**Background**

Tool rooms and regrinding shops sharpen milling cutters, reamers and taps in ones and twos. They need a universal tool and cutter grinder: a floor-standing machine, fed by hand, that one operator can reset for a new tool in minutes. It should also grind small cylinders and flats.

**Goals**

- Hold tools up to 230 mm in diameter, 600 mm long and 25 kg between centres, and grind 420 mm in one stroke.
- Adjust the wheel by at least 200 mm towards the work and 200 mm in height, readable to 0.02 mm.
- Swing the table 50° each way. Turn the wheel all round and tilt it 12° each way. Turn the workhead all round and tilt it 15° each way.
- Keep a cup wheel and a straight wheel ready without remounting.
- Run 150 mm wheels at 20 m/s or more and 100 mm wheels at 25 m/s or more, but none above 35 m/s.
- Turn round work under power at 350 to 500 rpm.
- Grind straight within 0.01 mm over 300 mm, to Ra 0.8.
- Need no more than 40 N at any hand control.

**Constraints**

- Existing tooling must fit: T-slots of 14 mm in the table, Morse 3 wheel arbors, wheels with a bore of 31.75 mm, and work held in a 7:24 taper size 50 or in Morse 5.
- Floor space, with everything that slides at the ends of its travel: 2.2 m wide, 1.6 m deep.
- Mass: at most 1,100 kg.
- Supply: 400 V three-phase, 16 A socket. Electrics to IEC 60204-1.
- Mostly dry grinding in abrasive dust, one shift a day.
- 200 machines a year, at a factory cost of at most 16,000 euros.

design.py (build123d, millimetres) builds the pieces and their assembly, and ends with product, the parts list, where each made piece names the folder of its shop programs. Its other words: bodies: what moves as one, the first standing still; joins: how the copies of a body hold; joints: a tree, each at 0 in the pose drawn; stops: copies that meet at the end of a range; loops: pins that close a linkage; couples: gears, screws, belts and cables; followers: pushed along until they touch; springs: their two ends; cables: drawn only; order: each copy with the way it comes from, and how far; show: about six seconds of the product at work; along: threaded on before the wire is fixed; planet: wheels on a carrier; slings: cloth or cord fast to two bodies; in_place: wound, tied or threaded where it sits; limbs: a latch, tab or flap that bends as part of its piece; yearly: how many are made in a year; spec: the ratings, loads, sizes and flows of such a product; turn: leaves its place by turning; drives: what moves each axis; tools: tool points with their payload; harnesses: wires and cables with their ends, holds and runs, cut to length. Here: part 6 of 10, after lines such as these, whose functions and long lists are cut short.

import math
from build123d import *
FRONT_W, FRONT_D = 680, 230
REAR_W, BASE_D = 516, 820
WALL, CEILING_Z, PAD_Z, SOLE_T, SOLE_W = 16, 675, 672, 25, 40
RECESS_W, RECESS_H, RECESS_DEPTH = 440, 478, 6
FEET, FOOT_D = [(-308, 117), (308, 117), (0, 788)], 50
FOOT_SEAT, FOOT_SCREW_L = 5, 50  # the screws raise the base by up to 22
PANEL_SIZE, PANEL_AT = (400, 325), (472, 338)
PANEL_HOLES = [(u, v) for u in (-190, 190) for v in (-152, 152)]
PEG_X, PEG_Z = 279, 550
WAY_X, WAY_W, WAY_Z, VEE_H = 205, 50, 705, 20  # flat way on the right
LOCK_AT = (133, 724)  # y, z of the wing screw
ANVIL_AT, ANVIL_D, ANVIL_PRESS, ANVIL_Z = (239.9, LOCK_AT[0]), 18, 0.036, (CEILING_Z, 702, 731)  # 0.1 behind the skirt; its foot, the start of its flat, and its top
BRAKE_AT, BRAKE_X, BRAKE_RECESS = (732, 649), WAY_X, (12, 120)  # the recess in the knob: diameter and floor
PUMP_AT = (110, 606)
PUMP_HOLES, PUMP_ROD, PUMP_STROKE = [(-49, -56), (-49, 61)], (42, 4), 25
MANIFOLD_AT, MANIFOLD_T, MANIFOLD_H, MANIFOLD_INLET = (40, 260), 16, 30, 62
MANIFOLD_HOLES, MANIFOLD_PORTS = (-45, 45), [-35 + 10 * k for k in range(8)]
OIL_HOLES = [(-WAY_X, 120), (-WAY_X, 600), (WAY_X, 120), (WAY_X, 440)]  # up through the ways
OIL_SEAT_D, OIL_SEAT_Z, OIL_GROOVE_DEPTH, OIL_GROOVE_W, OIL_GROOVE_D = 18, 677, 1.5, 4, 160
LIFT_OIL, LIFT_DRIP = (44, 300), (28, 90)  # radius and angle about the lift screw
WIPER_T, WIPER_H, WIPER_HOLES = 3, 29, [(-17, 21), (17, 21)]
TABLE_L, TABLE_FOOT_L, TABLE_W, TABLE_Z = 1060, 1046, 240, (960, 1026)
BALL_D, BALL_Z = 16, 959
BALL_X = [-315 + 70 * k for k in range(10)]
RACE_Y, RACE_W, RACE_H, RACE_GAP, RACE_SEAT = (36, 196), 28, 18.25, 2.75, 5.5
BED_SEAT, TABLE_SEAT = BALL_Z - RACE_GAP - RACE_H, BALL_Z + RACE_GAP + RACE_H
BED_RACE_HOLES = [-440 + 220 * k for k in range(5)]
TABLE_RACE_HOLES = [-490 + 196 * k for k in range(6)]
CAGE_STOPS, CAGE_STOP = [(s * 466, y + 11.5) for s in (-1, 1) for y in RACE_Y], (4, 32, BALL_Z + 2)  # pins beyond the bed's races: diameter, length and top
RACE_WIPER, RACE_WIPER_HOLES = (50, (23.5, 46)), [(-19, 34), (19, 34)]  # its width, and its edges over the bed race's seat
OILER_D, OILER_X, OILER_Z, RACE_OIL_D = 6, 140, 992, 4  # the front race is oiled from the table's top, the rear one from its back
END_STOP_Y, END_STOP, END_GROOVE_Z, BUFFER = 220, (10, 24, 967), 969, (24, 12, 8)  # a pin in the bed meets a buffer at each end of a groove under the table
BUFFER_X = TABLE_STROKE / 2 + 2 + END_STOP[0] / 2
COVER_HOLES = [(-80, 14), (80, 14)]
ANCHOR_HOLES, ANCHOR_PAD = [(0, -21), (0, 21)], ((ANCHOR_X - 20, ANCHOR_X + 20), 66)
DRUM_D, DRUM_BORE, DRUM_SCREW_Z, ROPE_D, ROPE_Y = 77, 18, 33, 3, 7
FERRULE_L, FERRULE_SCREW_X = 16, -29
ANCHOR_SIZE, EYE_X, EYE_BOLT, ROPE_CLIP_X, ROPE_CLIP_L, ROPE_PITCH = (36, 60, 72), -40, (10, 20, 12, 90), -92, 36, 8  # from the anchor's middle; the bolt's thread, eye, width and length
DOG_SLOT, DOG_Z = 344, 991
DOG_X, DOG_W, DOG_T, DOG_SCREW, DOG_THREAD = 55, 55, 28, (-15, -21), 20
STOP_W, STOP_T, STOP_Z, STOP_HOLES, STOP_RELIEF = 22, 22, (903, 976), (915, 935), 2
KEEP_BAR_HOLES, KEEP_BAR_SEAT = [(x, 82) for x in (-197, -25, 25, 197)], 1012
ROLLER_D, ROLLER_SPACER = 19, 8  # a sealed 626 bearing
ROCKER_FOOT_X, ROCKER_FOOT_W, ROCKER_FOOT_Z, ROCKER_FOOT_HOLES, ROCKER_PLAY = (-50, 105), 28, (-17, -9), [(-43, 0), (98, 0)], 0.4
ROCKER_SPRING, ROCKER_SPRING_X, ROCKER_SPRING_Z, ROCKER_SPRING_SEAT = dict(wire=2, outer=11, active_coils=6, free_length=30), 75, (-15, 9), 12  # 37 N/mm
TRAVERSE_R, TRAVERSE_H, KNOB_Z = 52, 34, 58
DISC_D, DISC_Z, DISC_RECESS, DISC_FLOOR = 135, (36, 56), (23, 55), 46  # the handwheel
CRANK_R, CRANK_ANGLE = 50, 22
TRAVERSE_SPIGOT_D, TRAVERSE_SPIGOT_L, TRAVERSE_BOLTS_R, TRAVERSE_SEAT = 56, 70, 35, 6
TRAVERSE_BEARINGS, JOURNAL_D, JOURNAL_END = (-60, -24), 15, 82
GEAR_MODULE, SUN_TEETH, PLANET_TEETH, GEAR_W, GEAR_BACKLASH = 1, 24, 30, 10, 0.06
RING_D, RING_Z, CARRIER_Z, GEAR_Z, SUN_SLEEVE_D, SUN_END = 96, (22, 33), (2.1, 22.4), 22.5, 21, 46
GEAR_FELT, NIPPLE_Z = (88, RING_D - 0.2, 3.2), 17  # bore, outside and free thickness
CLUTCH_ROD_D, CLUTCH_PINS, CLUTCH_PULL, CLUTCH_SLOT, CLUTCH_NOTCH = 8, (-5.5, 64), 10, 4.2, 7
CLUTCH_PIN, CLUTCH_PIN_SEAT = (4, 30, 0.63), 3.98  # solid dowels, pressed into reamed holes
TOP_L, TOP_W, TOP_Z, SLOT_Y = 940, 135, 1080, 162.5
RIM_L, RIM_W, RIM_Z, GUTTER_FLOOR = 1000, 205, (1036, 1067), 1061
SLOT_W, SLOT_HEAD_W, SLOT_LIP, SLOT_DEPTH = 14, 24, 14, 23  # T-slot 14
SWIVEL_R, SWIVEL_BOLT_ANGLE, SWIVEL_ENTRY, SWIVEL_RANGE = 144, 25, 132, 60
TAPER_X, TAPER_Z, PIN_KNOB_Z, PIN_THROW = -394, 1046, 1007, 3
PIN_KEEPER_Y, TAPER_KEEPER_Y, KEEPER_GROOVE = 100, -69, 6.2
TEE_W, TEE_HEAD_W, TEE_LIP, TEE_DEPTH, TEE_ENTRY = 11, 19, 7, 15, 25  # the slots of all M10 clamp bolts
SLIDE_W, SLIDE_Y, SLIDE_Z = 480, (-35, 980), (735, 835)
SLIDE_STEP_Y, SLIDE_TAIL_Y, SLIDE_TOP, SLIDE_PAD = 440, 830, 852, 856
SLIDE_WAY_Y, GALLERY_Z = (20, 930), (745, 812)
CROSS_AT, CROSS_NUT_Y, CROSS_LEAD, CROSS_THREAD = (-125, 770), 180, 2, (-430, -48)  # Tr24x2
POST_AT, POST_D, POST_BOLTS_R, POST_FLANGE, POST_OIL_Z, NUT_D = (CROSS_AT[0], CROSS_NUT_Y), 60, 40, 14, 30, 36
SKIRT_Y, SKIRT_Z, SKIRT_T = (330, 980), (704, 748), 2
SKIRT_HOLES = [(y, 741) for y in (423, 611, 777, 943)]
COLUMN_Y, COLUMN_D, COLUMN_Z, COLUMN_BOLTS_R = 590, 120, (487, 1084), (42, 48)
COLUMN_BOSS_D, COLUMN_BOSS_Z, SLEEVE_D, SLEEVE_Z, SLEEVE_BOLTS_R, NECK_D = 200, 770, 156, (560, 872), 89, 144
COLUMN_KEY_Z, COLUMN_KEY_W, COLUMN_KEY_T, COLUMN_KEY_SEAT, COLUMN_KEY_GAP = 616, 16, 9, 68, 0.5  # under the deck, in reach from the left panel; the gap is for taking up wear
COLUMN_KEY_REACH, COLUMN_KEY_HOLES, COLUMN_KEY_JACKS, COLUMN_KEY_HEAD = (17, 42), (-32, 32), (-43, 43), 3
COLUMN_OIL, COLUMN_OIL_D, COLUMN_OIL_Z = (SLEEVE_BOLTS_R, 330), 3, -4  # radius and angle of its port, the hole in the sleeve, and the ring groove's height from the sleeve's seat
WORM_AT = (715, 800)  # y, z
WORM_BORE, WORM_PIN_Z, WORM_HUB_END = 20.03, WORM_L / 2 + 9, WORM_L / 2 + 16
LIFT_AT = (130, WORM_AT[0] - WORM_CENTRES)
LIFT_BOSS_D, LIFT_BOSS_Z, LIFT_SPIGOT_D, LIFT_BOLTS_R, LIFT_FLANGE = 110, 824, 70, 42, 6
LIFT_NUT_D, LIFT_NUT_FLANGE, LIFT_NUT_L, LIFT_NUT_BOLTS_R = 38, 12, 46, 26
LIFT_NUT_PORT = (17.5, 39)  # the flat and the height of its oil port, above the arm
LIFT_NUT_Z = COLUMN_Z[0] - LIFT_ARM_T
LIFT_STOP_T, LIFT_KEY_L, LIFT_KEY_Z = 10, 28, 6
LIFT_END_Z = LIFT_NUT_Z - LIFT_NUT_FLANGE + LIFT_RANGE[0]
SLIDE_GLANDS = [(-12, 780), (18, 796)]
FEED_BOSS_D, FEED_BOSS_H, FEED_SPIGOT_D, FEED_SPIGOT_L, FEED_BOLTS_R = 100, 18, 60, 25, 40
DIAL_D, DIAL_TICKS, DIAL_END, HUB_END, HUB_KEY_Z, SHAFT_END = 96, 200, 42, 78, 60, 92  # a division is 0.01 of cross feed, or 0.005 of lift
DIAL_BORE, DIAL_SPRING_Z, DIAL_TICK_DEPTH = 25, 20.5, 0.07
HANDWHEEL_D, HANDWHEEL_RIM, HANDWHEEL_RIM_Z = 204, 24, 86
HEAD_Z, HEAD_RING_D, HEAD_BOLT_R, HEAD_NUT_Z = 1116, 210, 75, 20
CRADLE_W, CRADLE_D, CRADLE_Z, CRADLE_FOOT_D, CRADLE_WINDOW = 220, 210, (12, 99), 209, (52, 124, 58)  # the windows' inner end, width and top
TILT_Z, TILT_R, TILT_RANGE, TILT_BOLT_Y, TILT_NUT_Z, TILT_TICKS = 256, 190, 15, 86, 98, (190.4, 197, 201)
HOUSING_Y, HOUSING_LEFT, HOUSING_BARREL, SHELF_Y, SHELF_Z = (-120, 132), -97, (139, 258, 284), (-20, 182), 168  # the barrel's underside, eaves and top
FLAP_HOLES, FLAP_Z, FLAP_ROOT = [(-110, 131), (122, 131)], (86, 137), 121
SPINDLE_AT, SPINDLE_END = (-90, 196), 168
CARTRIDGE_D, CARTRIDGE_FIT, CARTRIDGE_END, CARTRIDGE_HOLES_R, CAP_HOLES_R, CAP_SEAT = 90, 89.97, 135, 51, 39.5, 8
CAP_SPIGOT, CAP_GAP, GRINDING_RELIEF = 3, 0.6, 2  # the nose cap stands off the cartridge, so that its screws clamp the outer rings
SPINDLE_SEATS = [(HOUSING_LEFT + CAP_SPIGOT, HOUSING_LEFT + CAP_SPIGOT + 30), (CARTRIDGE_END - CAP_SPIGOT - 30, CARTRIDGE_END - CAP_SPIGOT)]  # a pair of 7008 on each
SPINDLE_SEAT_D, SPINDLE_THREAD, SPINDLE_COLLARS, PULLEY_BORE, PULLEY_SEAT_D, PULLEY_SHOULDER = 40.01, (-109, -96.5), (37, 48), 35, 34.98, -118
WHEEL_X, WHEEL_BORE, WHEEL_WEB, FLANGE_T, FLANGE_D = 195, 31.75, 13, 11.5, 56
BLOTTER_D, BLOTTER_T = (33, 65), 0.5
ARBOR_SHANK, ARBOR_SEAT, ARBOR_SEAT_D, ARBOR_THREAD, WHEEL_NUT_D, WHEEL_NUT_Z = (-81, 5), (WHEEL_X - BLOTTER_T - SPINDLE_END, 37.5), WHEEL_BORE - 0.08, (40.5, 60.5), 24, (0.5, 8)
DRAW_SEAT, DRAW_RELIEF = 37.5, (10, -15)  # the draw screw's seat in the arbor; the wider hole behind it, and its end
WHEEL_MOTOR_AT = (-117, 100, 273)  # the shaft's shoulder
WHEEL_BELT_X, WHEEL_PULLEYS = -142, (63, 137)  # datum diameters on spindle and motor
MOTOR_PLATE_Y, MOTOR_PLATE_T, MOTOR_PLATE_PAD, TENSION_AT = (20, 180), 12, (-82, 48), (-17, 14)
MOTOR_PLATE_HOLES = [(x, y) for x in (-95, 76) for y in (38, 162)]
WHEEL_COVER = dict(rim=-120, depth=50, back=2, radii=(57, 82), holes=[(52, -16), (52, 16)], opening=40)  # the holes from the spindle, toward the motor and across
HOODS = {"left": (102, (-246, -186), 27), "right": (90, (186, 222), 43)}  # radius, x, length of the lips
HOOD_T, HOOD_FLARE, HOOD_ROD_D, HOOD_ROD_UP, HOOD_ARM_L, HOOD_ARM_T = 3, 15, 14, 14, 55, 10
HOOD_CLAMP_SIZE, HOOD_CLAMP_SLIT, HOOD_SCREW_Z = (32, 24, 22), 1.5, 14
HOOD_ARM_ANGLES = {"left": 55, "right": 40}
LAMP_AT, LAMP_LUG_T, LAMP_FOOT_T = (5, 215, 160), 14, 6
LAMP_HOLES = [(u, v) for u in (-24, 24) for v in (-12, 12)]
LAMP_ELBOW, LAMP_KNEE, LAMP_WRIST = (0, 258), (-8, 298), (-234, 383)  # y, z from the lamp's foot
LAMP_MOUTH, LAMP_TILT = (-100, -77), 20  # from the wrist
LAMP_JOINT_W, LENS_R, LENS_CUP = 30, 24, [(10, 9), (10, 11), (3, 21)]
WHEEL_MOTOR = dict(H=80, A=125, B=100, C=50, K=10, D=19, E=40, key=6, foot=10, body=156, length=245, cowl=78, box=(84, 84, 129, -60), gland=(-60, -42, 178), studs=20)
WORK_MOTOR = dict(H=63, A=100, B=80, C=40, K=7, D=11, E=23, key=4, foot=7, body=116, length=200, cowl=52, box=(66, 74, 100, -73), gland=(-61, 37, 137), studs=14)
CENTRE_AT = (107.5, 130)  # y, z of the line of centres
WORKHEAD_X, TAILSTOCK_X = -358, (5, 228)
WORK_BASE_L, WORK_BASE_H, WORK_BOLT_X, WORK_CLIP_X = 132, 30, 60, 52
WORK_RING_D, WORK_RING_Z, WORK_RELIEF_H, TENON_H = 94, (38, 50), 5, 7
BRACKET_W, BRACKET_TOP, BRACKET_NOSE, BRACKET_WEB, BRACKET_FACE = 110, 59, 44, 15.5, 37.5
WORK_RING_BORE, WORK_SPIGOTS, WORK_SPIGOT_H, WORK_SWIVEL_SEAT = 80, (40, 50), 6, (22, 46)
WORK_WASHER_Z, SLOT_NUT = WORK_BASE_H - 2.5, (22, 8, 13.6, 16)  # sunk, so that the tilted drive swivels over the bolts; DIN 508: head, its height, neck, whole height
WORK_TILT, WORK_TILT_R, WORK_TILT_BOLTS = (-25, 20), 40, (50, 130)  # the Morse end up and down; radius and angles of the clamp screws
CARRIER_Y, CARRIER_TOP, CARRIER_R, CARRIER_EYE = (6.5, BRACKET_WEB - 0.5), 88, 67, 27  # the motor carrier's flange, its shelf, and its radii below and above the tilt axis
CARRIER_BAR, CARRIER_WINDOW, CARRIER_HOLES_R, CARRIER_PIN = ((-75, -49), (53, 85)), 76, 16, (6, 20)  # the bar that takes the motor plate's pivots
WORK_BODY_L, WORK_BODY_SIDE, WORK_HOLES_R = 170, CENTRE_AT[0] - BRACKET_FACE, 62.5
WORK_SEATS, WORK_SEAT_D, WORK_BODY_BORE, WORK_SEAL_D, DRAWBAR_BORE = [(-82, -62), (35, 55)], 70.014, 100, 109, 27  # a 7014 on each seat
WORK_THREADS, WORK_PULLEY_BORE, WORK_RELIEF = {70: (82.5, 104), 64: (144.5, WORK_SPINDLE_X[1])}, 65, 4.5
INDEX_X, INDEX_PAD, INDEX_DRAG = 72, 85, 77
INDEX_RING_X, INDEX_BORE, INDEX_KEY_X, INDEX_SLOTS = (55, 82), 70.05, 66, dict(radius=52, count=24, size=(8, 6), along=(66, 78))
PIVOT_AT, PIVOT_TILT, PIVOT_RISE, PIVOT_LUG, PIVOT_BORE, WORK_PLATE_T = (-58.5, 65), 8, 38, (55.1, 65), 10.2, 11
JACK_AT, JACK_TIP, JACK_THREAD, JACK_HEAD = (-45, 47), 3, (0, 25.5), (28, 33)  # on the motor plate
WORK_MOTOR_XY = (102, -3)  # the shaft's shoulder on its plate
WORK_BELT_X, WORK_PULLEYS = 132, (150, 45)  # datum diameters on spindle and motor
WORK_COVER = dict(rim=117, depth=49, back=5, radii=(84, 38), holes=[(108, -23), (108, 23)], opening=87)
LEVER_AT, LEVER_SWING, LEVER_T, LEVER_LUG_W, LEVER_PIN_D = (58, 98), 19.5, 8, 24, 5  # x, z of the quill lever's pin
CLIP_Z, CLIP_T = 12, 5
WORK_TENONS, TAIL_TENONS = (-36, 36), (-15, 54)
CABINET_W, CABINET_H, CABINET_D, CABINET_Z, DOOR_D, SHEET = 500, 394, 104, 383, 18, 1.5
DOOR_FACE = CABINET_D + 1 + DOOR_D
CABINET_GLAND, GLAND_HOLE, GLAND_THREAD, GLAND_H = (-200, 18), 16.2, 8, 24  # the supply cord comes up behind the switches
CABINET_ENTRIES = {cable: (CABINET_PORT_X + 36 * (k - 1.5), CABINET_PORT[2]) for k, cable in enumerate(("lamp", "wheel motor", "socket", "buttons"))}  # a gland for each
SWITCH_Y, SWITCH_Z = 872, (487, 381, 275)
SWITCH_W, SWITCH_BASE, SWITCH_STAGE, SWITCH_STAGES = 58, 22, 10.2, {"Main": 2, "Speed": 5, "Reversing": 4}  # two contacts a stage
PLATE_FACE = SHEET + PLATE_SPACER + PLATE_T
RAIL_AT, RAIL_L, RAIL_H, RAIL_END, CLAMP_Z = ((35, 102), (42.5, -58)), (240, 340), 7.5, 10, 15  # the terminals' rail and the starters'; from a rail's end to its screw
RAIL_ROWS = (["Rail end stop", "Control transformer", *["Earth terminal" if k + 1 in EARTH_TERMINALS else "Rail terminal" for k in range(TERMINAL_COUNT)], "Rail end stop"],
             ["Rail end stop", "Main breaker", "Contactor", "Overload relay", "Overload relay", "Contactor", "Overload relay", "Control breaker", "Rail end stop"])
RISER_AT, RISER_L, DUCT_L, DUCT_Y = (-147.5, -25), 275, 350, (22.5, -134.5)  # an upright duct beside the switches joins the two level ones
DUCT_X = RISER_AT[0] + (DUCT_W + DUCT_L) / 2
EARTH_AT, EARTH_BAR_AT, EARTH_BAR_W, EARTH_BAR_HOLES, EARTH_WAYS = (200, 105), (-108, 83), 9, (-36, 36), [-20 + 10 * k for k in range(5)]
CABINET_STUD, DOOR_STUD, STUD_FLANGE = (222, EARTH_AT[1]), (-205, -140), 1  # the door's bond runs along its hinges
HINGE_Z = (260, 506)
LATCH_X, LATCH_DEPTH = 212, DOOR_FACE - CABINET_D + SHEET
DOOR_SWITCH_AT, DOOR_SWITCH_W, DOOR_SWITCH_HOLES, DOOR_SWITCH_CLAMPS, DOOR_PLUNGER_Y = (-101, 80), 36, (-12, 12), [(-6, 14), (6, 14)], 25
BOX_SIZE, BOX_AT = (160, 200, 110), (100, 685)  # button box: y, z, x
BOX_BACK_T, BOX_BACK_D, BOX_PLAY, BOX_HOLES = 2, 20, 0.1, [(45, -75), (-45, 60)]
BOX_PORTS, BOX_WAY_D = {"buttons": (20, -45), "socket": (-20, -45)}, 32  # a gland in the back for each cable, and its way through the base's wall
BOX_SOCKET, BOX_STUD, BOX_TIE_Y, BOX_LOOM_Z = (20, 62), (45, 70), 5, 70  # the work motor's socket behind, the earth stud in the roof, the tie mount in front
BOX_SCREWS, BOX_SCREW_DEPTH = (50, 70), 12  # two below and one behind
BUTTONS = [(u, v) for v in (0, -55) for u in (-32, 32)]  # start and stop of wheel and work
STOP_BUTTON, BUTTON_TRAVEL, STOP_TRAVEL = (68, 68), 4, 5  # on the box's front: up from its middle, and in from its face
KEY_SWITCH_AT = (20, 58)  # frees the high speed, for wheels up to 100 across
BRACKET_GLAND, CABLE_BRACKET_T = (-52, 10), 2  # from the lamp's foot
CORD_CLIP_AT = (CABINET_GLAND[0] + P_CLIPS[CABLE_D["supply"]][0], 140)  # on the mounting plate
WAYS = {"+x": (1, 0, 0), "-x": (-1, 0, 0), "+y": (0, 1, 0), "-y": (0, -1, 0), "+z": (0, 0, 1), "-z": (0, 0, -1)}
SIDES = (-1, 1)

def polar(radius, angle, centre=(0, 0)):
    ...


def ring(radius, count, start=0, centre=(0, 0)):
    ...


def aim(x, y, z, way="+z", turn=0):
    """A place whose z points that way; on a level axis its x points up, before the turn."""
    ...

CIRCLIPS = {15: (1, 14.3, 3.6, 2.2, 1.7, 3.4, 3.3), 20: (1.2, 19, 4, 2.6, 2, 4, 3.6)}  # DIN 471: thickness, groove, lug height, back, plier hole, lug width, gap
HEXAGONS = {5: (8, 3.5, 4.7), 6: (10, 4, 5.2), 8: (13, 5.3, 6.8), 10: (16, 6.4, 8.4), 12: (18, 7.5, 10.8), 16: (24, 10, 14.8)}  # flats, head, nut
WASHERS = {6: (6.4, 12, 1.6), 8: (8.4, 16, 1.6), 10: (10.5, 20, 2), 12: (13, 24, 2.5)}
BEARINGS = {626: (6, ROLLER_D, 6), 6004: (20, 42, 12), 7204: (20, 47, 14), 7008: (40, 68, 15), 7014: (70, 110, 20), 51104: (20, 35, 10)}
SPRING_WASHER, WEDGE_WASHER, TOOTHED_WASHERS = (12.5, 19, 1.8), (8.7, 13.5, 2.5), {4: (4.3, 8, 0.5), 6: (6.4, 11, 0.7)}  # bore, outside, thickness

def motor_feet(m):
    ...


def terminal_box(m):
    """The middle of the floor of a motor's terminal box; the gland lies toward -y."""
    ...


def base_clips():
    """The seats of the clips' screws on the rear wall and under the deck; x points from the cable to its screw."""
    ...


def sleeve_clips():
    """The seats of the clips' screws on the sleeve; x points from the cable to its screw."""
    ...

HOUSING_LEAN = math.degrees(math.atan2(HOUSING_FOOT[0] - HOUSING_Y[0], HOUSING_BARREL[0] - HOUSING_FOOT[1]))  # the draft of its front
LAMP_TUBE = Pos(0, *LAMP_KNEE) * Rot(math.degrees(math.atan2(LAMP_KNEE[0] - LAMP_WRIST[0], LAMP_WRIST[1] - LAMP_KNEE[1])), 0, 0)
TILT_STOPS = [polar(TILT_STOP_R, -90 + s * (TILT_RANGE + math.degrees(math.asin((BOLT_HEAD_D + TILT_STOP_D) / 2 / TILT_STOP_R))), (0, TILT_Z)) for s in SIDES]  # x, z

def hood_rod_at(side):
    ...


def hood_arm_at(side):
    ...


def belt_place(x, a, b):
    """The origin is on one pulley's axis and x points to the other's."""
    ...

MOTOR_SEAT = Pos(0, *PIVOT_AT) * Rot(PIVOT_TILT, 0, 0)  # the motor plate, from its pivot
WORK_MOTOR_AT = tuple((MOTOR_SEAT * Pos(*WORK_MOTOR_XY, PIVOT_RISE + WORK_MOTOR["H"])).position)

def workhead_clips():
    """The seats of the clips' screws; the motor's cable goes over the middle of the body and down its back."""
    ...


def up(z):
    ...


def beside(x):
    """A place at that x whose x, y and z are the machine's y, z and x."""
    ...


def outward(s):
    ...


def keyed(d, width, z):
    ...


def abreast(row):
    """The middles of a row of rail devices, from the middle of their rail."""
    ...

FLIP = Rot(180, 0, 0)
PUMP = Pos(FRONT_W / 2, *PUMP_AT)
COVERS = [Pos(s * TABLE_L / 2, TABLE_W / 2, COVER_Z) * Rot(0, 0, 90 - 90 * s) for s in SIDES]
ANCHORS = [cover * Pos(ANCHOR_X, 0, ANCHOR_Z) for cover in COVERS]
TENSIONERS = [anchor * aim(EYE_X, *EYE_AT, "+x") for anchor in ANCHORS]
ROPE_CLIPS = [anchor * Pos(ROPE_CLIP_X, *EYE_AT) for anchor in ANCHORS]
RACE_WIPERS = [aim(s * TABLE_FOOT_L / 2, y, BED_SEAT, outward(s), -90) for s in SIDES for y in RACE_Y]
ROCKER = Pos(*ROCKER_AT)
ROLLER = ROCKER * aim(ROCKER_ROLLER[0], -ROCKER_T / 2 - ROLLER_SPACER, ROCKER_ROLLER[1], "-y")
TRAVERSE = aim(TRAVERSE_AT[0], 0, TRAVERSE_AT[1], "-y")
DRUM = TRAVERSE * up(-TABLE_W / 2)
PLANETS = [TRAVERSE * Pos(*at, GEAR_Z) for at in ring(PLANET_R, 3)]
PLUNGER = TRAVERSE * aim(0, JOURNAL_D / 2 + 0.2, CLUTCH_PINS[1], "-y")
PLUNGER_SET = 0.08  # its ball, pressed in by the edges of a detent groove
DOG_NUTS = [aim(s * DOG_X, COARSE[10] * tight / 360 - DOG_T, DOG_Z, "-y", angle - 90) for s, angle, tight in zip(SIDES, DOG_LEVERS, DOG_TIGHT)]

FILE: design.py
SWIVEL_BOLTS = [Pos(*polar(SWIVEL_R, -90 + s * SWIVEL_BOLT_ANGLE, (0, SLOT_Y))) for s in SIDES]
FEEDS = [aim(CROSS_AT[0], SLIDE_Y[0], CROSS_AT[1], "-y"), *[aim(s * SLIDE_W / 2, *WORM_AT, outward(s)) for s in (1, -1)]]  # front, right, left
HANDWHEELS = [*FEEDS[:2], FEEDS[2] * Rot(0, 0, 180)]  # the lift's two handles stand opposite, so that their weight can't turn it
GRIPS = [wheel * Pos((HANDWHEEL_RIM - HANDWHEEL_D) / 2, 0, HANDWHEEL_RIM_Z + 14) for wheel in HANDWHEELS]
FEED_BEARINGS = [*[feed * up(FEED_BOSS_H - BEARINGS[7204][2]) for feed in FEEDS], FEEDS[0] * up(BEARINGS[7204][2] - FEED_SPIGOT_L) * FLIP]
POST, MANIFOLD = Pos(*POST_AT, PAD_Z), Pos(*MANIFOLD_AT, PAD_Z)
OIL_FITTINGS = [*[Pos(*at, OIL_SEAT_Z) * FLIP for at in OIL_HOLES], POST * up(POST_OIL_Z) * FLIP, Pos(*polar(*LIFT_OIL, LIFT_AT), LIFT_BOSS_Z) * FLIP,
                Pos(*polar(*COLUMN_OIL, (0, COLUMN_Y)), COLUMN_BOSS_Z + 2) * FLIP, Pos(*LIFT_AT, LIFT_NUT_Z) * aim(0, -LIFT_NUT_PORT[0], LIFT_NUT_PORT[1], "-y")]
VEE_WIPERS, FLAT_WIPERS = ([aim(x, y, WAY_Z, way, -90) for y, way in zip(SLIDE_WAY_Y, ("-y", "+y"))] for x in (-WAY_X, WAY_X))
WORM = aim(0, *WORM_AT, "+x")
LIFT, COLUMN = Pos(*LIFT_AT), Pos(0, COLUMN_Y)
COLUMN_KEY = aim(-COLUMN_KEY_SEAT - COLUMN_KEY_GAP, COLUMN_Y, COLUMN_KEY_Z, "-x")
HEAD = COLUMN * up(HEAD_Z)
SPINDLE = HEAD * aim(0, *SPINDLE_AT, "+x")
SPINDLE_ENDS = [SPINDLE * FLIP, SPINDLE]
SPINDLE_BEARINGS = [SPINDLE * up(sum(seat) / 2) * way for seat in reversed(SPINDLE_SEATS) for way in (Pos(), FLIP)]  # back to back
WHEEL_GUARD = HEAD * belt_place(WHEEL_COVER["rim"], SPINDLE_AT, WHEEL_MOTOR_AT[1:]) * FLIP
WHEEL_ROTOR = HEAD * aim(0, *WHEEL_MOTOR_AT[1:], "+x")
WHEEL_MOTOR_FEET = HEAD * Pos(*WHEEL_MOTOR_AT) * up(-WHEEL_MOTOR["H"]) * Rot(0, 0, 180)
HOOD_FACES = {"left": (HOUSING_LEFT, -1), "right": (CRADLE_W / 2, 1)}
HOOD_ARM_SEATS = [HEAD * aim(x + s * HOOD_ARM_T, *hood_arm_at(side), outward(s)) for side, (x, s) in HOOD_FACES.items()]
HOOD_CLAMPS = [HEAD * Pos(x, *hood_rod_at(side)) for side, x in (("left", -211), ("right", 203))]
LAMP = HEAD * Pos(*LAMP_AT)
LAMP_HEAD = LAMP * Pos(0, *LAMP_WRIST) * Rot(-LAMP_TILT, 0, 0)
WORK = Pos(WORKHEAD_X, SLOT_Y, TOP_Z)
WORK_AXIS = WORK * aim(0, *CENTRE_AT, "+x")
WORK_BEARINGS = [WORK_AXIS * up(WORK_SEATS[0][1]) * FLIP, WORK_AXIS * up(WORK_SEATS[1][0])]
WORK_GUARD = WORK * belt_place(WORK_COVER["rim"], CENTRE_AT, WORK_MOTOR_AT[1:])
DRAG_SCREWS = [*[aim(s * DOG_X, DOG_SCREW[0], DOG_Z + DOG_SCREW[1] - 4, "-z") for s in SIDES], WORK_AXIS * Pos(INDEX_DRAG, 0, INDEX_X + 6)]
WORK_ROTOR = WORK * aim(0, *WORK_MOTOR_AT[1:], "+x")
WORK_MOTOR_FEET = WORK * MOTOR_SEAT * Pos(*WORK_MOTOR_XY, PIVOT_RISE)
JACK = WORK * MOTOR_SEAT * Pos(*JACK_AT)
JACK_Z = (CARRIER_TOP + JACK_TIP - PIVOT_AT[1] - (JACK_AT[1] - 4 + JACK_TIP) * math.sin(math.radians(PIVOT_TILT))) / math.cos(math.radians(PIVOT_TILT))
WORK_TILT_CLAMPS = [WORK * aim(x, BRACKET_WEB, z, "-y") for x, z in (polar(WORK_TILT_R, angle, (0, CENTRE_AT[1])) for angle in WORK_TILT_BOLTS)]
CARRIER_FLANGE = WORK * aim(0, CARRIER_Y[0], CENTRE_AT[1], "-y")
TAILS = [Pos(x, SLOT_Y, TOP_Z) for x in TAILSTOCK_X]
CENTRES = [tail * aim(0, *CENTRE_AT, "+x") for tail in TAILS]
LEVER = TAILS[1] * Pos(LEVER_AT[0], CENTRE_AT[0], LEVER_AT[1]) * Plane.XZ.location
CLIPS = [aim(x, SLOT_Y - TOP_W / 2, TOP_Z + CLIP_Z, "-y") for x in (WORKHEAD_X - WORK_CLIP_X, WORKHEAD_X + WORK_CLIP_X, *TAILSTOCK_X)]
CABINET = Plane((0, BASE_D, CABINET_Z), x_dir=WAYS["-x"], z_dir=WAYS["+y"]).location
DOOR = Pos(0, BASE_D + DOOR_FACE, CABINET_Z) * Plane.XZ.location
DOOR_LOCK = DOOR * Pos(LATCH_X, 0) * FLIP
DOOR_LATCH = DOOR_LOCK * Rot(0, 0, -90)  # a quarter turn of the key locks it
DOOR_SWITCH = CABINET * Pos(DOOR_SWITCH_AT[0], SHEET - CABINET_H / 2, DOOR_SWITCH_AT[1])
HINGES = [Pos(-CABINET_W / 2 - 5, BASE_D + CABINET_D + 0.5, z) for z in HINGE_Z]
RAILS = [CABINET * Pos(*at, PLATE_FACE) for at in RAIL_AT]
RAIL_PLACES = [(name, rail * Pos(x, 0, RAIL_H)) for rail, row in zip(RAILS, RAIL_ROWS) for name, x in zip(row, abreast(row))]
TERMINALS = [place for name, place in RAIL_PLACES if name.endswith("terminal")]
DUCTS, RISER = [CABINET * Pos(DUCT_X, y, PLATE_FACE) for y in DUCT_Y], CABINET * Pos(*RISER_AT, PLATE_FACE) * Rot(0, 0, 90)
EARTH_BAR = CABINET * Pos(*EARTH_BAR_AT, PLATE_FACE)
SWITCHES = {name: aim(CABINET_W / 2, SWITCH_Y, z, "+x") for name, z in zip(SWITCH_STAGES, SWITCH_Z)}
BOX = beside(-FRONT_W / 2 - BOX_SIZE[2]) * Pos(*BOX_AT)
BOX_BACK = beside(-FRONT_W / 2) * Pos(*BOX_AT) * Rot(0, 180, 0)
BOX_FIXINGS = [BOX * aim(*at, BOX_SIZE[2] - BOX_SCREW_DEPTH, way) for *at, way in (*[(s * BOX_SCREWS[0], -BOX_SIZE[1] / 2, "-y") for s in SIDES], (BOX_SIZE[0] / 2, BOX_SCREWS[1], "+x"))]
BOX_DEVICES = [*[BOX * Pos(*at) * Rot(0, 180, 0) for at in BUTTONS], BOX * aim(-BOX_SIZE[0] / 2, *STOP_BUTTON, "-x"), BOX * Pos(*KEY_SWITCH_AT) * Rot(0, 180, 0)]
SOCKET = BOX * aim(BOX_SIZE[0] / 2, *BOX_SOCKET, "+x")
BOX_TIE = BOX * aim(SHEET - BOX_SIZE[0] / 2, BOX_TIE_Y, BOX_LOOM_Z, "+x")
EARTH_STUDS = [CABINET * aim(*CABINET_STUD, SHEET, "+z", -90), DOOR * aim(*DOOR_STUD, SHEET, "+z", 90), BOX * aim(BOX_STUD[0], BOX_SIZE[1] / 2 - SHEET, BOX_STUD[1], "-y", 90)]  # masked when coated
EARTH_SEATS = [CABINET * aim(*EARTH_AT, SHEET, "+z", -90), *[stud * up(STUD_FLANGE) for stud in EARTH_STUDS]]  # base, cabinet, door and button box; each lug points along x
EARTH_LUGS = [seat * up(TOOTHED_WASHERS[6][2]) for seat in EARTH_SEATS]
CABLE_BRACKET = LAMP * up(LAMP_FOOT_T)
PANEL_GLANDS = {("supply", "cabinet"): (CABINET * aim(CABINET_GLAND[0], -CABINET_H / 2, CABINET_GLAND[1], "-y", 30), SHEET),  # by cable and place, with the sheet under their nuts
                **{(cable, "cabinet"): (CABINET * Pos(*at, SHEET), SHEET) for cable, at in CABINET_ENTRIES.items()},
                **{(cable, "box"): (BOX_BACK * Pos(*at) * FLIP, BOX_BACK_T) for cable, at in BOX_PORTS.items()},
                ("wheel motor", "head"): (CABLE_BRACKET * Pos(*BRACKET_GLAND) * FLIP, CABLE_BRACKET_T)}
GLANDS = {**{key: place for key, (place, _) in PANEL_GLANDS.items()}, ("lamp", "head"): LAMP * up(-LAMP_LUG_T) * FLIP,
          **{(cable, "slide"): Pos(*at, SLIDE_TOP) for cable, at in zip(("wheel motor", "lamp"), SLIDE_GLANDS)},
          ("wheel motor", "motor"): WHEEL_MOTOR_FEET * aim(*WHEEL_MOTOR["gland"], "-y"), ("work motor", "motor"): WORK_MOTOR_FEET * aim(*WORK_MOTOR["gland"], "+y")}
CLIP_SEATS = [*[(cable, "sleeve", COLUMN * up(SLIDE_PAD) * seat) for cable, seats in sleeve_clips().items() for seat in seats],  # cable, place, and the seat of the screw
              *[(cable, "base", seat) for clips in base_clips() for cable, seats in clips.items() for seat in seats],
              *[("work motor", "workhead", WORK_AXIS * seat) for seat in workhead_clips()], ("supply", "cabinet", CABINET * Pos(*CORD_CLIP_AT, PLATE_FACE))]
CLIP_NAMES = {9: "Large cable clip", 8: "Cable clip", 4: "Hose clip"}

PLACES = {
    # base
    "Base": [Pos()],
    "Foot pad": [Pos(*at) for at in FEET],
    "Levelling screw": [Pos(*at, FOOT_SEAT + FOOT_SCREW_L) for at in FEET],
    "Levelling nut": [Pos(*at, SOLE_T) for at in FEET],
    "Side panel": [beside(x) * Pos(*PANEL_AT) for x in (-REAR_W / 2 - 2, REAR_W / 2)],
    "Panel screw": [aim(s * (REAR_W / 2 + 2), PANEL_AT[0] + u, PANEL_AT[1] + v, outward(s)) for s in SIDES for u, v in PANEL_HOLES],
    "Name plate": [Pos(0, RECESS_DEPTH, 318) * Plane.XZ.location],
    "Guard peg": [aim(s * PEG_X, 0, PEG_Z, "-y") for s in SIDES],
    "Peg screw": [aim(s * PEG_X, -14, PEG_Z, "-y") for s in SIDES],
    "Wing screw": [aim(FRONT_W / 2 + 3, *LOCK_AT, "+x", 20)],
    "Lock pin": [aim(SLIDE_W / 2 + SKIRT_T, *LOCK_AT, "+x")],
    "Lock anvil": [Pos(*ANVIL_AT, ANVIL_Z[0])],
    "Brake screw": [aim(BRAKE_X, *BRAKE_AT, "+x")],
    "Brake pin": [Pos(BRAKE_X, *BRAKE_AT)],
    "Oil pump": [PUMP],
    "Pump plate": [PUMP],
    "Pump handle": [PUMP * Pos(PUMP_ROD[0], -20, PUMP_ROD[1])],
    "Pump screw": [aim(FRONT_W / 2 + 5, PUMP_AT[0] + u, PUMP_AT[1] + v, "+x") for u, v in PUMP_HOLES],
    "Oil manifold": [MANIFOLD],
    "Manifold screw": [MANIFOLD * aim(x, 0, -MANIFOLD_T, "-z") for x in MANIFOLD_HOLES],
    "Oil fitting": OIL_FITTINGS,
    "Oil fitting collar": OIL_FITTINGS,
    # table
    "Bed race": [Pos(0, y, BED_SEAT) for y in RACE_Y],
    "Bed race screw": [Pos(x, y, BED_SEAT + RACE_SEAT) for y in RACE_Y for x in BED_RACE_HOLES],
    "Ball cage": [Pos(0, y, BALL_Z - RACE_GAP) for y in RACE_Y],
    "Ball": [Pos(x, y, BALL_Z) for y in RACE_Y for x in BALL_X],
    "Table": [Pos()],
    "Table race": [Pos(0, y, TABLE_SEAT) * FLIP for y in RACE_Y],
    "Table race screw": [Pos(x, y, TABLE_SEAT - RACE_SEAT) * FLIP for y in RACE_Y for x in TABLE_RACE_HOLES],
    "Race wiper": RACE_WIPERS,
    "Race wiper plate": [place * up(WIPER_T) for place in RACE_WIPERS],
    "Race wiper screw": [place * Pos(*at, WIPER_T + SHEET) for place in RACE_WIPERS for at in RACE_WIPER_HOLES],
    "Oiler": [Pos(OILER_X, RACE_Y[0], TABLE_Z[1]), aim(OILER_X, TABLE_W, OILER_Z, "+y")],
    "Table buffer": [Pos(s * BUFFER_X, END_STOP_Y, END_GROOVE_Z - BUFFER[2]) * Rot(0, 0, 90 - 90 * s) for s in SIDES],
    "Table stop pin": [Pos(0, END_STOP_Y, END_STOP[2])],
    "Cage stop pin": [Pos(*at, CAGE_STOP[2]) for at in CAGE_STOPS],
    "Keep bar": [Pos()],
    "Keep bar screw": [Pos(*at, KEEP_BAR_SEAT) for at in KEEP_BAR_HOLES],
    "Rocker foot": [ROCKER],
    "Rocker foot screw": [ROCKER * Pos(*at, ROCKER_FOOT_Z[1]) for at in ROCKER_FOOT_HOLES],
    "Rocker": [ROCKER],
    "Rocker pin": [ROCKER * aim(0, -ROCKER_FOOT_W / 2, 0, "-y")],
    "Rocker spring": [ROCKER * Pos(ROCKER_SPRING_X, 0, ROCKER_SPRING_Z[0])],
    "Roller spacer": [ROLLER * up(-ROLLER_SPACER)],
    "Roller bearing outer ring": [ROLLER],
    "Roller bearing inner ring": [ROLLER],
    "Roller screw": [ROLLER * up(BEARINGS[626][2])],
    "End cover": COVERS,
    "End cover screw": [cover * aim(8, y, z, "+x") for cover in COVERS for y, z in COVER_HOLES],
    "Rope anchor": ANCHORS,
    "Anchor screw": [anchor * aim(*at, -48, "-z") for anchor in ANCHORS for at in ANCHOR_HOLES],
    "Rope tensioner": TENSIONERS,
    "Tensioner nut": [bolt * up(x - EYE_X) for bolt in TENSIONERS for x in (-ANCHOR_SIZE[0] / 2 - HEXAGONS[10][2], ANCHOR_SIZE[0] / 2, ANCHOR_SIZE[0] / 2 + HEXAGONS[10][2])],
    "Rope clip": ROPE_CLIPS,
    "Traverse housing": [TRAVERSE],
    "Traverse housing screw": [TRAVERSE * Pos(*at, TRAVERSE_SEAT) for at in ring(TRAVERSE_BOLTS_R, 3, 180)],
    "Traverse bearing outer ring": [TRAVERSE * up(z) for z in TRAVERSE_BEARINGS],
    "Traverse bearing inner ring": [TRAVERSE * up(z) for z in TRAVERSE_BEARINGS],
    "Traverse seal": [TRAVERSE * up(1 - TRAVERSE_SPIGOT_L)],
    "Traverse shaft": [TRAVERSE],
    "Bearing circlip": [TRAVERSE * up(TRAVERSE_BEARINGS[0] - CIRCLIPS[20][0])],
    "Rope drum": [DRUM],
    "Drum key": [DRUM * keyed(DRUM_BORE, 6, 0)],
    "Drum set screw": [DRUM * aim(0, DRUM_BORE / 2 + 7.99, DRUM_SCREW_Z, "+y")],
    "Rope ferrule": [DRUM * aim(-DRUM_D / 2, 0, 0, "-x")],
    "Ferrule screw": [DRUM * aim(FERRULE_SCREW_X, 0, -20, "-z")],
    "Clutch rod": [TRAVERSE],
    "Clutch pin": [TRAVERSE * aim(-CLUTCH_PIN[1] / 2, 0, z, "+x") for z in CLUTCH_PINS],
    "Planet carrier": [TRAVERSE],
    "Planet pin": [planet * up(CARRIER_Z[1] - GEAR_Z) for planet in PLANETS],
    "Planet bush": PLANETS,
    "Planet gear": [planet * Rot(0, 0, 180 / PLANET_TEETH) for planet in PLANETS],
    "Ring gear": [TRAVERSE],
    "Gear felt": [TRAVERSE * up(RING_Z[1])],
    "Grease nipple": [TRAVERSE * aim(-TRAVERSE_R, 0, NIPPLE_Z, "-x")],
    "Sun gear": [TRAVERSE],
    "Sun circlip": [TRAVERSE * up(SUN_END + 0.1)],
    "Traverse wheel": [TRAVERSE],
    "Traverse handle": [TRAVERSE * Pos(*polar(CRANK_R, CRANK_ANGLE - 90), DISC_Z[1])],
    "Traverse knob": [TRAVERSE * up(KNOB_Z)],
    "Ball plunger body": [PLUNGER],
    "Ball plunger ball": [PLUNGER * up(-PLUNGER_SET)],
    "Centre stop": [up(STOP_Z[0])],
    "Centre stop screw": [aim(0, -13, z, "-y") for z in STOP_HOLES],
    "Dog": [Pos(s * DOG_X, 0, DOG_Z) for s in SIDES],
    "Dog bolt": [aim(s * DOG_X, TEE_LIP, DOG_Z, "-y", 90) for s in SIDES],
    "Dog screw": [aim(s * STOP_W / 2, DOG_SCREW[0], DOG_Z + DOG_SCREW[1], outward(s)) for s in SIDES],
    "Drag screw": DRAG_SCREWS,
    "Drag screw tip": DRAG_SCREWS,
    "Dog nut": DOG_NUTS,
    "Pivot pin": [Pos(0, SLOT_Y, TABLE_Z[1])],
    "Taper pin": [Pos(TAPER_X, SLOT_Y, PIN_KNOB_Z - PIN_THROW)],
    "Pin knob": [aim(TAPER_X, 0, PIN_KNOB_Z, "-y")],
    "Keeper screw": [Pos(TAPER_X, PIN_KEEPER_Y, PIN_KNOB_Z + 17), Pos(TAPER_X, SLOT_Y + TAPER_KEEPER_Y, TAPER_Z - 16) * FLIP],
    "Swivel table": [Pos(0, SLOT_Y, TOP_Z)],
    "Swivel bolt": [bolt * up(TABLE_Z[1] - TEE_LIP) * Rot(0, 0, s * SWIVEL_BOLT_ANGLE) for s, bolt in zip(SIDES, SWIVEL_BOLTS)],
    "Swivel washer": [bolt * up(RIM_Z[1]) for bolt in SWIVEL_BOLTS],
    "Swivel nut": [bolt * up(RIM_Z[1] + 2) for bolt in SWIVEL_BOLTS],
    "Taper screw": [aim(TAPER_X, SLOT_Y - RIM_W / 2, TAPER_Z, "-y")],
    "Taper nut": [Pos(TAPER_X, SLOT_Y, TAPER_Z)],
    # cross slide and column
    "Cross slide": [Pos()],
    "Way skirt": [beside(x) for x in (-SLIDE_W / 2 - SKIRT_T, SLIDE_W / 2)],
    "Skirt screw": [aim(s * (SLIDE_W / 2 + SKIRT_T), *at, outward(s)) for s in SIDES for at in SKIRT_HOLES],
    "Flat wiper": FLAT_WIPERS,
    "Vee wiper": VEE_WIPERS,
    "Flat wiper plate": [place * up(WIPER_T) for place in FLAT_WIPERS],
    "Vee wiper plate": [place * up(WIPER_T) for place in VEE_WIPERS],
    "Wiper screw": [place * Pos(*at, WIPER_T + SHEET) for place in (*FLAT_WIPERS, *VEE_WIPERS) for at in WIPER_HOLES],
    "Nut post": [POST],
    "Nut post screw": [POST * aim(*at, -POST_FLANGE, "-z") for at in ring(POST_BOLTS_R, 4, 45)],
    "Cross nut": [aim(CROSS_AT[0], CROSS_NUT_Y, CROSS_AT[1], "-y")],
    "Cross nut set screw": [Pos(CROSS_AT[0], CROSS_NUT_Y, CROSS_AT[1] + 26)],
    "Cross screw": FEEDS[:1],
    "Feed housing": FEEDS,
    "Feed housing screw": [feed * Pos(*at, 10) for feed in FEEDS for at in ring(FEED_BOLTS_R, 3)],
    "Feed bearing outer ring": FEED_BEARINGS,
    "Feed bearing inner ring": FEED_BEARINGS,
    "Cross spacer": [FEED_BEARINGS[0] * FLIP],
    "Dial sleeve": FEEDS,
    "Dial spring washer": [feed * up(DIAL_SPRING_Z) for feed in FEEDS],
    "Dial": FEEDS,
    "Handwheel": HANDWHEELS,
    "Handwheel key": [wheel * keyed(16, 5, HUB_KEY_Z) for wheel in HANDWHEELS],
    "Handwheel washer": [feed * up(HUB_END) for feed in FEEDS],
    "Handwheel nut": [feed * up(HUB_END + 2.5) for feed in FEEDS],
    "Handwheel grip": GRIPS,
    "Grip pin": GRIPS,
    "Worm shaft": [WORM],
    "Worm": [WORM * up(LIFT_AT[0])],
    "Worm pin": [WORM * aim(14, 0, LIFT_AT[0] + WORM_PIN_Z, "+x")],
    "Worm spacer": [WORM * up(LIFT_AT[0] + WORM_HUB_END)],
    "Worm wheel": [LIFT * up(WORM_AT[1])],
    "Worm wheel key": [LIFT * keyed(20, 6, WORM_AT[1] + LIFT_KEY_Z)],
    "Lift screw": [LIFT * up(WORM_AT[1])],
    "Lift stop": [LIFT * up(LIFT_END_Z)],
    "Lift stop lock washer": [LIFT * up(LIFT_END_Z - LIFT_STOP_T) * FLIP],
    "Lift stop screw": [LIFT * up(LIFT_END_Z - LIFT_STOP_T - WEDGE_WASHER[2]) * FLIP],
    "Lift housing": [LIFT * up(SLIDE_PAD)],
    "Lift bush": [LIFT * up(SLIDE_PAD - 32)],
    "Thrust bearing housing washer": [LIFT * up(SLIDE_PAD)],
    "Thrust bearing balls": [LIFT * up(SLIDE_PAD + 5)],
    "Thrust bearing shaft washer": [LIFT * up(SLIDE_PAD + 10) * FLIP],
    "Lift lock nut": [LIFT * up(SLIDE_PAD + 10)],
    "Lift cap": [LIFT * up(SLIDE_PAD + LIFT_FLANGE)],
    "Lift cap screw": [LIFT * Pos(*at, SLIDE_PAD + LIFT_FLANGE + 4) for at in ring(LIFT_BOLTS_R, 3, 30)],

    "Column sleeve": [COLUMN * up(SLIDE_PAD)],
    "Sleeve screw": [COLUMN * Pos(*at, SLIDE_PAD + 7.5) for at in ring(SLEEVE_BOLTS_R, 6)],
    "Column key": [COLUMN_KEY],
    "Column key screw": [COLUMN_KEY * Pos(x, 0, COLUMN_KEY_HEAD) for x in COLUMN_KEY_HOLES],
    "Key set screw": [COLUMN_KEY * Pos(x, 0, 8 - COLUMN_KEY_GAP) for x in COLUMN_KEY_JACKS],
    "Column": [COLUMN * up(COLUMN_Z[0])],
    "Lift arm": [COLUMN * up(COLUMN_Z[0])],
    "Lift arm screw": [COLUMN * aim(*at, LIFT_NUT_Z, "-z") for at in ring(COLUMN_BOLTS_R[0], 4, 45)],
    "Lift nut": [LIFT * up(LIFT_NUT_Z)],
    "Lift nut screw": [LIFT * aim(*at, LIFT_NUT_Z - LIFT_NUT_FLANGE, "-z") for at in ring(LIFT_NUT_BOLTS_R, 3, 30)],
    "Bellows": [COLUMN * up(SLEEVE_Z[1])],
    "Bellows band": [COLUMN * up(COLUMN_Z[1] + 2) * Rot(0, 0, -52)],
    "Swivel plate": [HEAD],
    "Swivel plate screw": [HEAD * Pos(*at, -10) for at in ring(COLUMN_BOLTS_R[1], 4, 45)],
    # wheelhead
    "Cradle": [HEAD],
    "Head pointer": [HEAD],
    "Head bolt": [HEAD * Pos(s * HEAD_BOLT_R, 0, -TEE_LIP) * Rot(0, 0, 90) for s in SIDES],
    "Head washer": [HEAD * Pos(s * HEAD_BOLT_R, 0, HEAD_NUT_Z) for s in SIDES],
    "Head nut": [HEAD * Pos(s * HEAD_BOLT_R, 0, HEAD_NUT_Z + 2) for s in SIDES],
    "Wheelhead housing": [HEAD],
    "Tilt bolt": [HEAD * Pos(0, s * TILT_BOLT_Y, TILT_Z - TILT_R - TEE_LIP) for s in SIDES],
    "Tilt stop": [HEAD * aim(x, CRADLE_D / 2, z, "+y") for x, z in TILT_STOPS],
    "Tilt washer": [HEAD * Pos(0, s * TILT_BOLT_Y, TILT_NUT_Z) for s in SIDES],
    "Tilt nut": [HEAD * Pos(0, s * TILT_BOLT_Y, TILT_NUT_Z + 2) for s in SIDES],
    "Tilt scale": [HEAD * Pos(0, -CRADLE_D / 2, TILT_Z) * Plane.XZ.location],
    "Tilt pointer": [HEAD * Pos(0, HOUSING_Y[0], HOUSING_BARREL[0]) * Rot(90 + HOUSING_LEAN, 0, 0) * Pos(0, TILT_Z - TILT_R - HOUSING_BARREL[0])],
    "Dust flap": [HEAD * beside(x) for x in (-CRADLE_W / 2 - 1.5, CRADLE_W / 2)],
    "Flap strip": [HEAD * beside(x) for x in (-CRADLE_W / 2 - 3.5, CRADLE_W / 2 + 1.5)],
    "Flap screw": [HEAD * aim(s * (CRADLE_W / 2 + 3.5), *at, outward(s)) for s in SIDES for at in FLAP_HOLES],
    "Cartridge": [SPINDLE],
    "Cartridge screw": [SPINDLE * Pos(*at, CARTRIDGE_END - 6) for at in ring(CARTRIDGE_HOLES_R, 4, 45)],
    "Spindle bearing outer ring": SPINDLE_BEARINGS,
    "Spindle bearing inner ring": SPINDLE_BEARINGS,
    "Wheel spindle": [SPINDLE],
    "Spindle spacer": [SPINDLE],
    "Spindle lock nut": [SPINDLE * up(SPINDLE_SEATS[0][0]) * FLIP],
    "Nose cap": [SPINDLE * up(CARTRIDGE_END + CAP_GAP)],
    "Pulley cap": [SPINDLE * up(HOUSING_LEFT) * FLIP],
    "Bearing cap screw": [SPINDLE * end * Pos(*at, CAP_SEAT) for end in (up(CARTRIDGE_END + CAP_GAP), up(HOUSING_LEFT) * FLIP) for at in ring(CAP_HOLES_R, 4)],
    "Spindle pulley": [SPINDLE * up(WHEEL_BELT_X)],
    "Spindle pulley key": [SPINDLE * keyed(PULLEY_BORE, 6, WHEEL_BELT_X + 3)],
    "Pulley set screw": [SPINDLE * aim(0, 27.5, WHEEL_BELT_X + 16, "+y"), WHEEL_ROTOR * aim(0, 19.5, WHEEL_BELT_X + 16, "+y"), WORK_ROTOR * aim(0, 15.5, WORK_BELT_X - 24, "+y")],
    "Cup wheel arbor": [SPINDLE_ENDS[0] * up(SPINDLE_END)],
    "Wheel arbor": [SPINDLE_ENDS[1] * up(SPINDLE_END)],
    "Draw screw lock washer": [end * up(SPINDLE_END + DRAW_SEAT) for end in SPINDLE_ENDS],
    "Draw screw": [end * up(SPINDLE_END + DRAW_SEAT + WEDGE_WASHER[2]) for end in SPINDLE_ENDS],
    "Ejector screw": [end * up(SPINDLE_END + ARBOR_THREAD[1]) for end in SPINDLE_ENDS],
    "Cup wheel": [SPINDLE_ENDS[0] * up(WHEEL_X)],
    "Straight wheel": [SPINDLE_ENDS[1] * up(WHEEL_X)],
    "Blotter": [end * up(WHEEL_X + z) for end in SPINDLE_ENDS for z in (-BLOTTER_T, WHEEL_WEB)],
    "Wheel flange": [end * up(WHEEL_X + WHEEL_WEB + BLOTTER_T) for end in SPINDLE_ENDS],
    "Cup wheel nut": [SPINDLE_ENDS[0] * up(WHEEL_X + WHEEL_WEB + BLOTTER_T + FLANGE_T)],
    "Wheel nut": [SPINDLE_ENDS[1] * up(WHEEL_X + WHEEL_WEB + BLOTTER_T + FLANGE_T)],
    "Hood arm": [HEAD * beside(min(x, x + s * HOOD_ARM_T)) * Pos(*hood_arm_at(side)) * Rot(0, 0, 180 - HOOD_ARM_ANGLES[side]) for side, (x, s) in HOOD_FACES.items()],
    "Hood arm washer": HOOD_ARM_SEATS,
    "Hood arm screw": [seat * up(WASHERS[8][2]) for seat in HOOD_ARM_SEATS],  # a spanner reaches the left one from above, between housing and belt back
    "Hood rod": [HEAD * aim(x, *hood_rod_at(side), outward(s)) for side, (x, s) in HOOD_FACES.items()],
    "Hood clamp": HOOD_CLAMPS,
    "Hood clamp screw": [clamp * aim(0, HOOD_CLAMP_SIZE[1] / 2, HOOD_SCREW_Z, "+y") for clamp in HOOD_CLAMPS],
    "Left hood band": [HEAD * beside(HOODS["left"][1][0] + HOOD_T) * Pos(*SPINDLE_AT)],
    "Left hood cheek": [HEAD * beside(HOODS["left"][1][0]) * Pos(*SPINDLE_AT)],
    "Right hood band": [HEAD * beside(HOODS["right"][1][0]) * Pos(*SPINDLE_AT)],
    "Right hood cheek": [HEAD * beside(HOODS["right"][1][1] - HOOD_T) * Pos(*SPINDLE_AT)],
    "Wheel motor plate": [HEAD * up(SHELF_Z)],
    "Motor plate washer": [HEAD * Pos(*at, SHELF_Z + MOTOR_PLATE_T) for at in MOTOR_PLATE_HOLES],
    "Motor plate bolt": [HEAD * Pos(*at, SHELF_Z + MOTOR_PLATE_T + WASHERS[8][2]) for at in MOTOR_PLATE_HOLES],
    "Belt tension bolt": [HEAD * aim(TENSION_AT[0], SHELF_Y[0] + HEXAGONS[8][1], SHELF_Z + TENSION_AT[1], "-y")],
    "Belt lock nut": [HEAD * aim(TENSION_AT[0], MOTOR_PLATE_Y[0], SHELF_Z + TENSION_AT[1], "-y"), JACK * up(PIVOT_RISE)],
    "Wheel motor": [WHEEL_MOTOR_FEET],
    "Wheel motor terminals": [WHEEL_MOTOR_FEET * terminal_box(WHEEL_MOTOR)],
    "Wheel motor lid": [WHEEL_MOTOR_FEET],
    "Wheel motor cowl": [WHEEL_MOTOR_FEET * aim(-WHEEL_MOTOR["length"], 0, WHEEL_MOTOR["H"], "+x")],
    "Wheel motor shaft": [HEAD * aim(*WHEEL_MOTOR_AT, "-x")],
    "Wheel motor bolt": [WHEEL_MOTOR_FEET * Pos(*at, WHEEL_MOTOR["foot"]) for at in motor_feet(WHEEL_MOTOR)],
    "Wheel motor pulley": [WHEEL_ROTOR * up(WHEEL_BELT_X)],
    "Wheel belt": [HEAD * belt_place(WHEEL_BELT_X, SPINDLE_AT, WHEEL_MOTOR_AT[1:])],
    "Belt cover spacer": [WHEEL_GUARD * Pos(*at, WHEEL_COVER["rim"] - HOUSING_LEFT) for at in WHEEL_COVER["holes"]],
    "Wheel belt back": [WHEEL_GUARD],
    "Wheel belt cover": [WHEEL_GUARD],
    "Belt cover screw": [WHEEL_GUARD * Pos(*at, WHEEL_COVER["depth"]) for at in WHEEL_COVER["holes"]],
    "Lamp post": [LAMP],
    "Cable bracket": [CABLE_BRACKET],
    "Lamp screw": [CABLE_BRACKET * Pos(*at, CABLE_BRACKET_T if at in LAMP_HOLES[:2] else 0) for at in LAMP_HOLES],
    "Lamp elbow": [LAMP],
    "Lamp tube": [LAMP * LAMP_TUBE],
    "Lamp wrist": [LAMP * LAMP_TUBE],
    "Lamp head": [LAMP_HEAD],
    "Lamp barrel": [LAMP_HEAD * Pos(0, *LAMP_MOUTH)],
    "Lamp joint cap": [pin * aim(s * LAMP_JOINT_W / 2, 0, 0, way) for pin in (LAMP * Pos(0, *LAMP_ELBOW), LAMP_HEAD) for s, way in zip(SIDES, ("-x", "+x"))],
    "Lamp lens holder": [LAMP_HEAD * Pos(0, *LAMP_MOUTH)],
    "Lamp lens": [LAMP_HEAD * Pos(0, *LAMP_MOUTH) * Pos(*at) for at in ring(LENS_R, 6)],
    "Lamp glass": [LAMP_HEAD * Pos(0, *LAMP_MOUTH)],
    # workhead and tailstocks
    "Tenon": [*[WORK * Pos(x, 0) for x in WORK_TENONS], *[tail * Pos(x, 0) for tail in TAILS for x in TAIL_TENONS]],
    "Tenon screw": [*[WORK * aim(x, 0, -1, "-z") for x in WORK_TENONS], *[tail * aim(x, 0, -1, "-z") for tail in TAILS for x in TAIL_TENONS]],
    "Edge clip": CLIPS,
    "Clip screw": [clip * up(CLIP_T) for clip in CLIPS],
    "Workhead base": [WORK],
    "Workhead bolt": [WORK * Pos(s * WORK_BOLT_X, 0, WORK_BASE_H) for s in SIDES],
    "Workhead washer": [WORK * Pos(s * WORK_BOLT_X, 0, WORK_WASHER_Z) for s in SIDES],
    "Workhead nut": [WORK * Pos(s * WORK_BOLT_X, 0, -SLOT_LIP) for s in SIDES],
    "Workhead bracket": [WORK],
    "Workhead ring": [WORK * up(WORK_RING_Z[0])],
    "Workhead swivel washer": [WORK * up(WORK_SWIVEL_SEAT[1])],
    "Workhead swivel screw": [WORK * up(WORK_SWIVEL_SEAT[1] + SPRING_WASHER[2])],
    "Workhead body": [WORK_AXIS],
    "Workhead tilt washer": WORK_TILT_CLAMPS,
    "Workhead tilt screw": [place * up(WASHERS[10][2]) for place in WORK_TILT_CLAMPS],
    "Motor carrier": [WORK],
    "Motor carrier screw": [CARRIER_FLANGE * Pos(*at) for at in ring(CARRIER_HOLES_R, 2, 90)],
    "Motor carrier pin": [CARRIER_FLANGE * Pos(*at) for at in ring(CARRIER_HOLES_R, 2)],
    "Work bearing outer ring": WORK_BEARINGS,
    "Work bearing inner ring": WORK_BEARINGS,
    "Work spindle": [WORK_AXIS],
    "Work spindle spacer": [WORK_AXIS],
    "Index ring": [WORK_AXIS],
    "Index ring key": [WORK_AXIS * keyed(70, 6, INDEX_KEY_X)],
    "Index pin": [WORK * Pos(INDEX_X, CENTRE_AT[0], CENTRE_AT[1] + INDEX_PAD)],
    "Work lock nut": [WORK_AXIS * up(INDEX_RING_X[1])],
    "Work pulley": [WORK_AXIS * up(WORK_BELT_X)],
    "Work pulley key": [WORK_AXIS * keyed(WORK_PULLEY_BORE, 6, WORK_BELT_X - 10)],
    "Nose nut": [WORK_AXIS * up(WORK_BELT_X + 12)],
    "Work belt back": [WORK_GUARD],
    "Work belt back screw": [WORK_AXIS * Pos(*at, WORK_COVER["rim"] - 7) for at in ring(WORK_HOLES_R, 4, 45)],
    "Work belt cover": [WORK_GUARD],
    "Work cover screw": [WORK_GUARD * aim(*at, -WORK_COVER["back"], "-z") for at in WORK_COVER["holes"]],
    "Work motor plate": [WORK * MOTOR_SEAT],
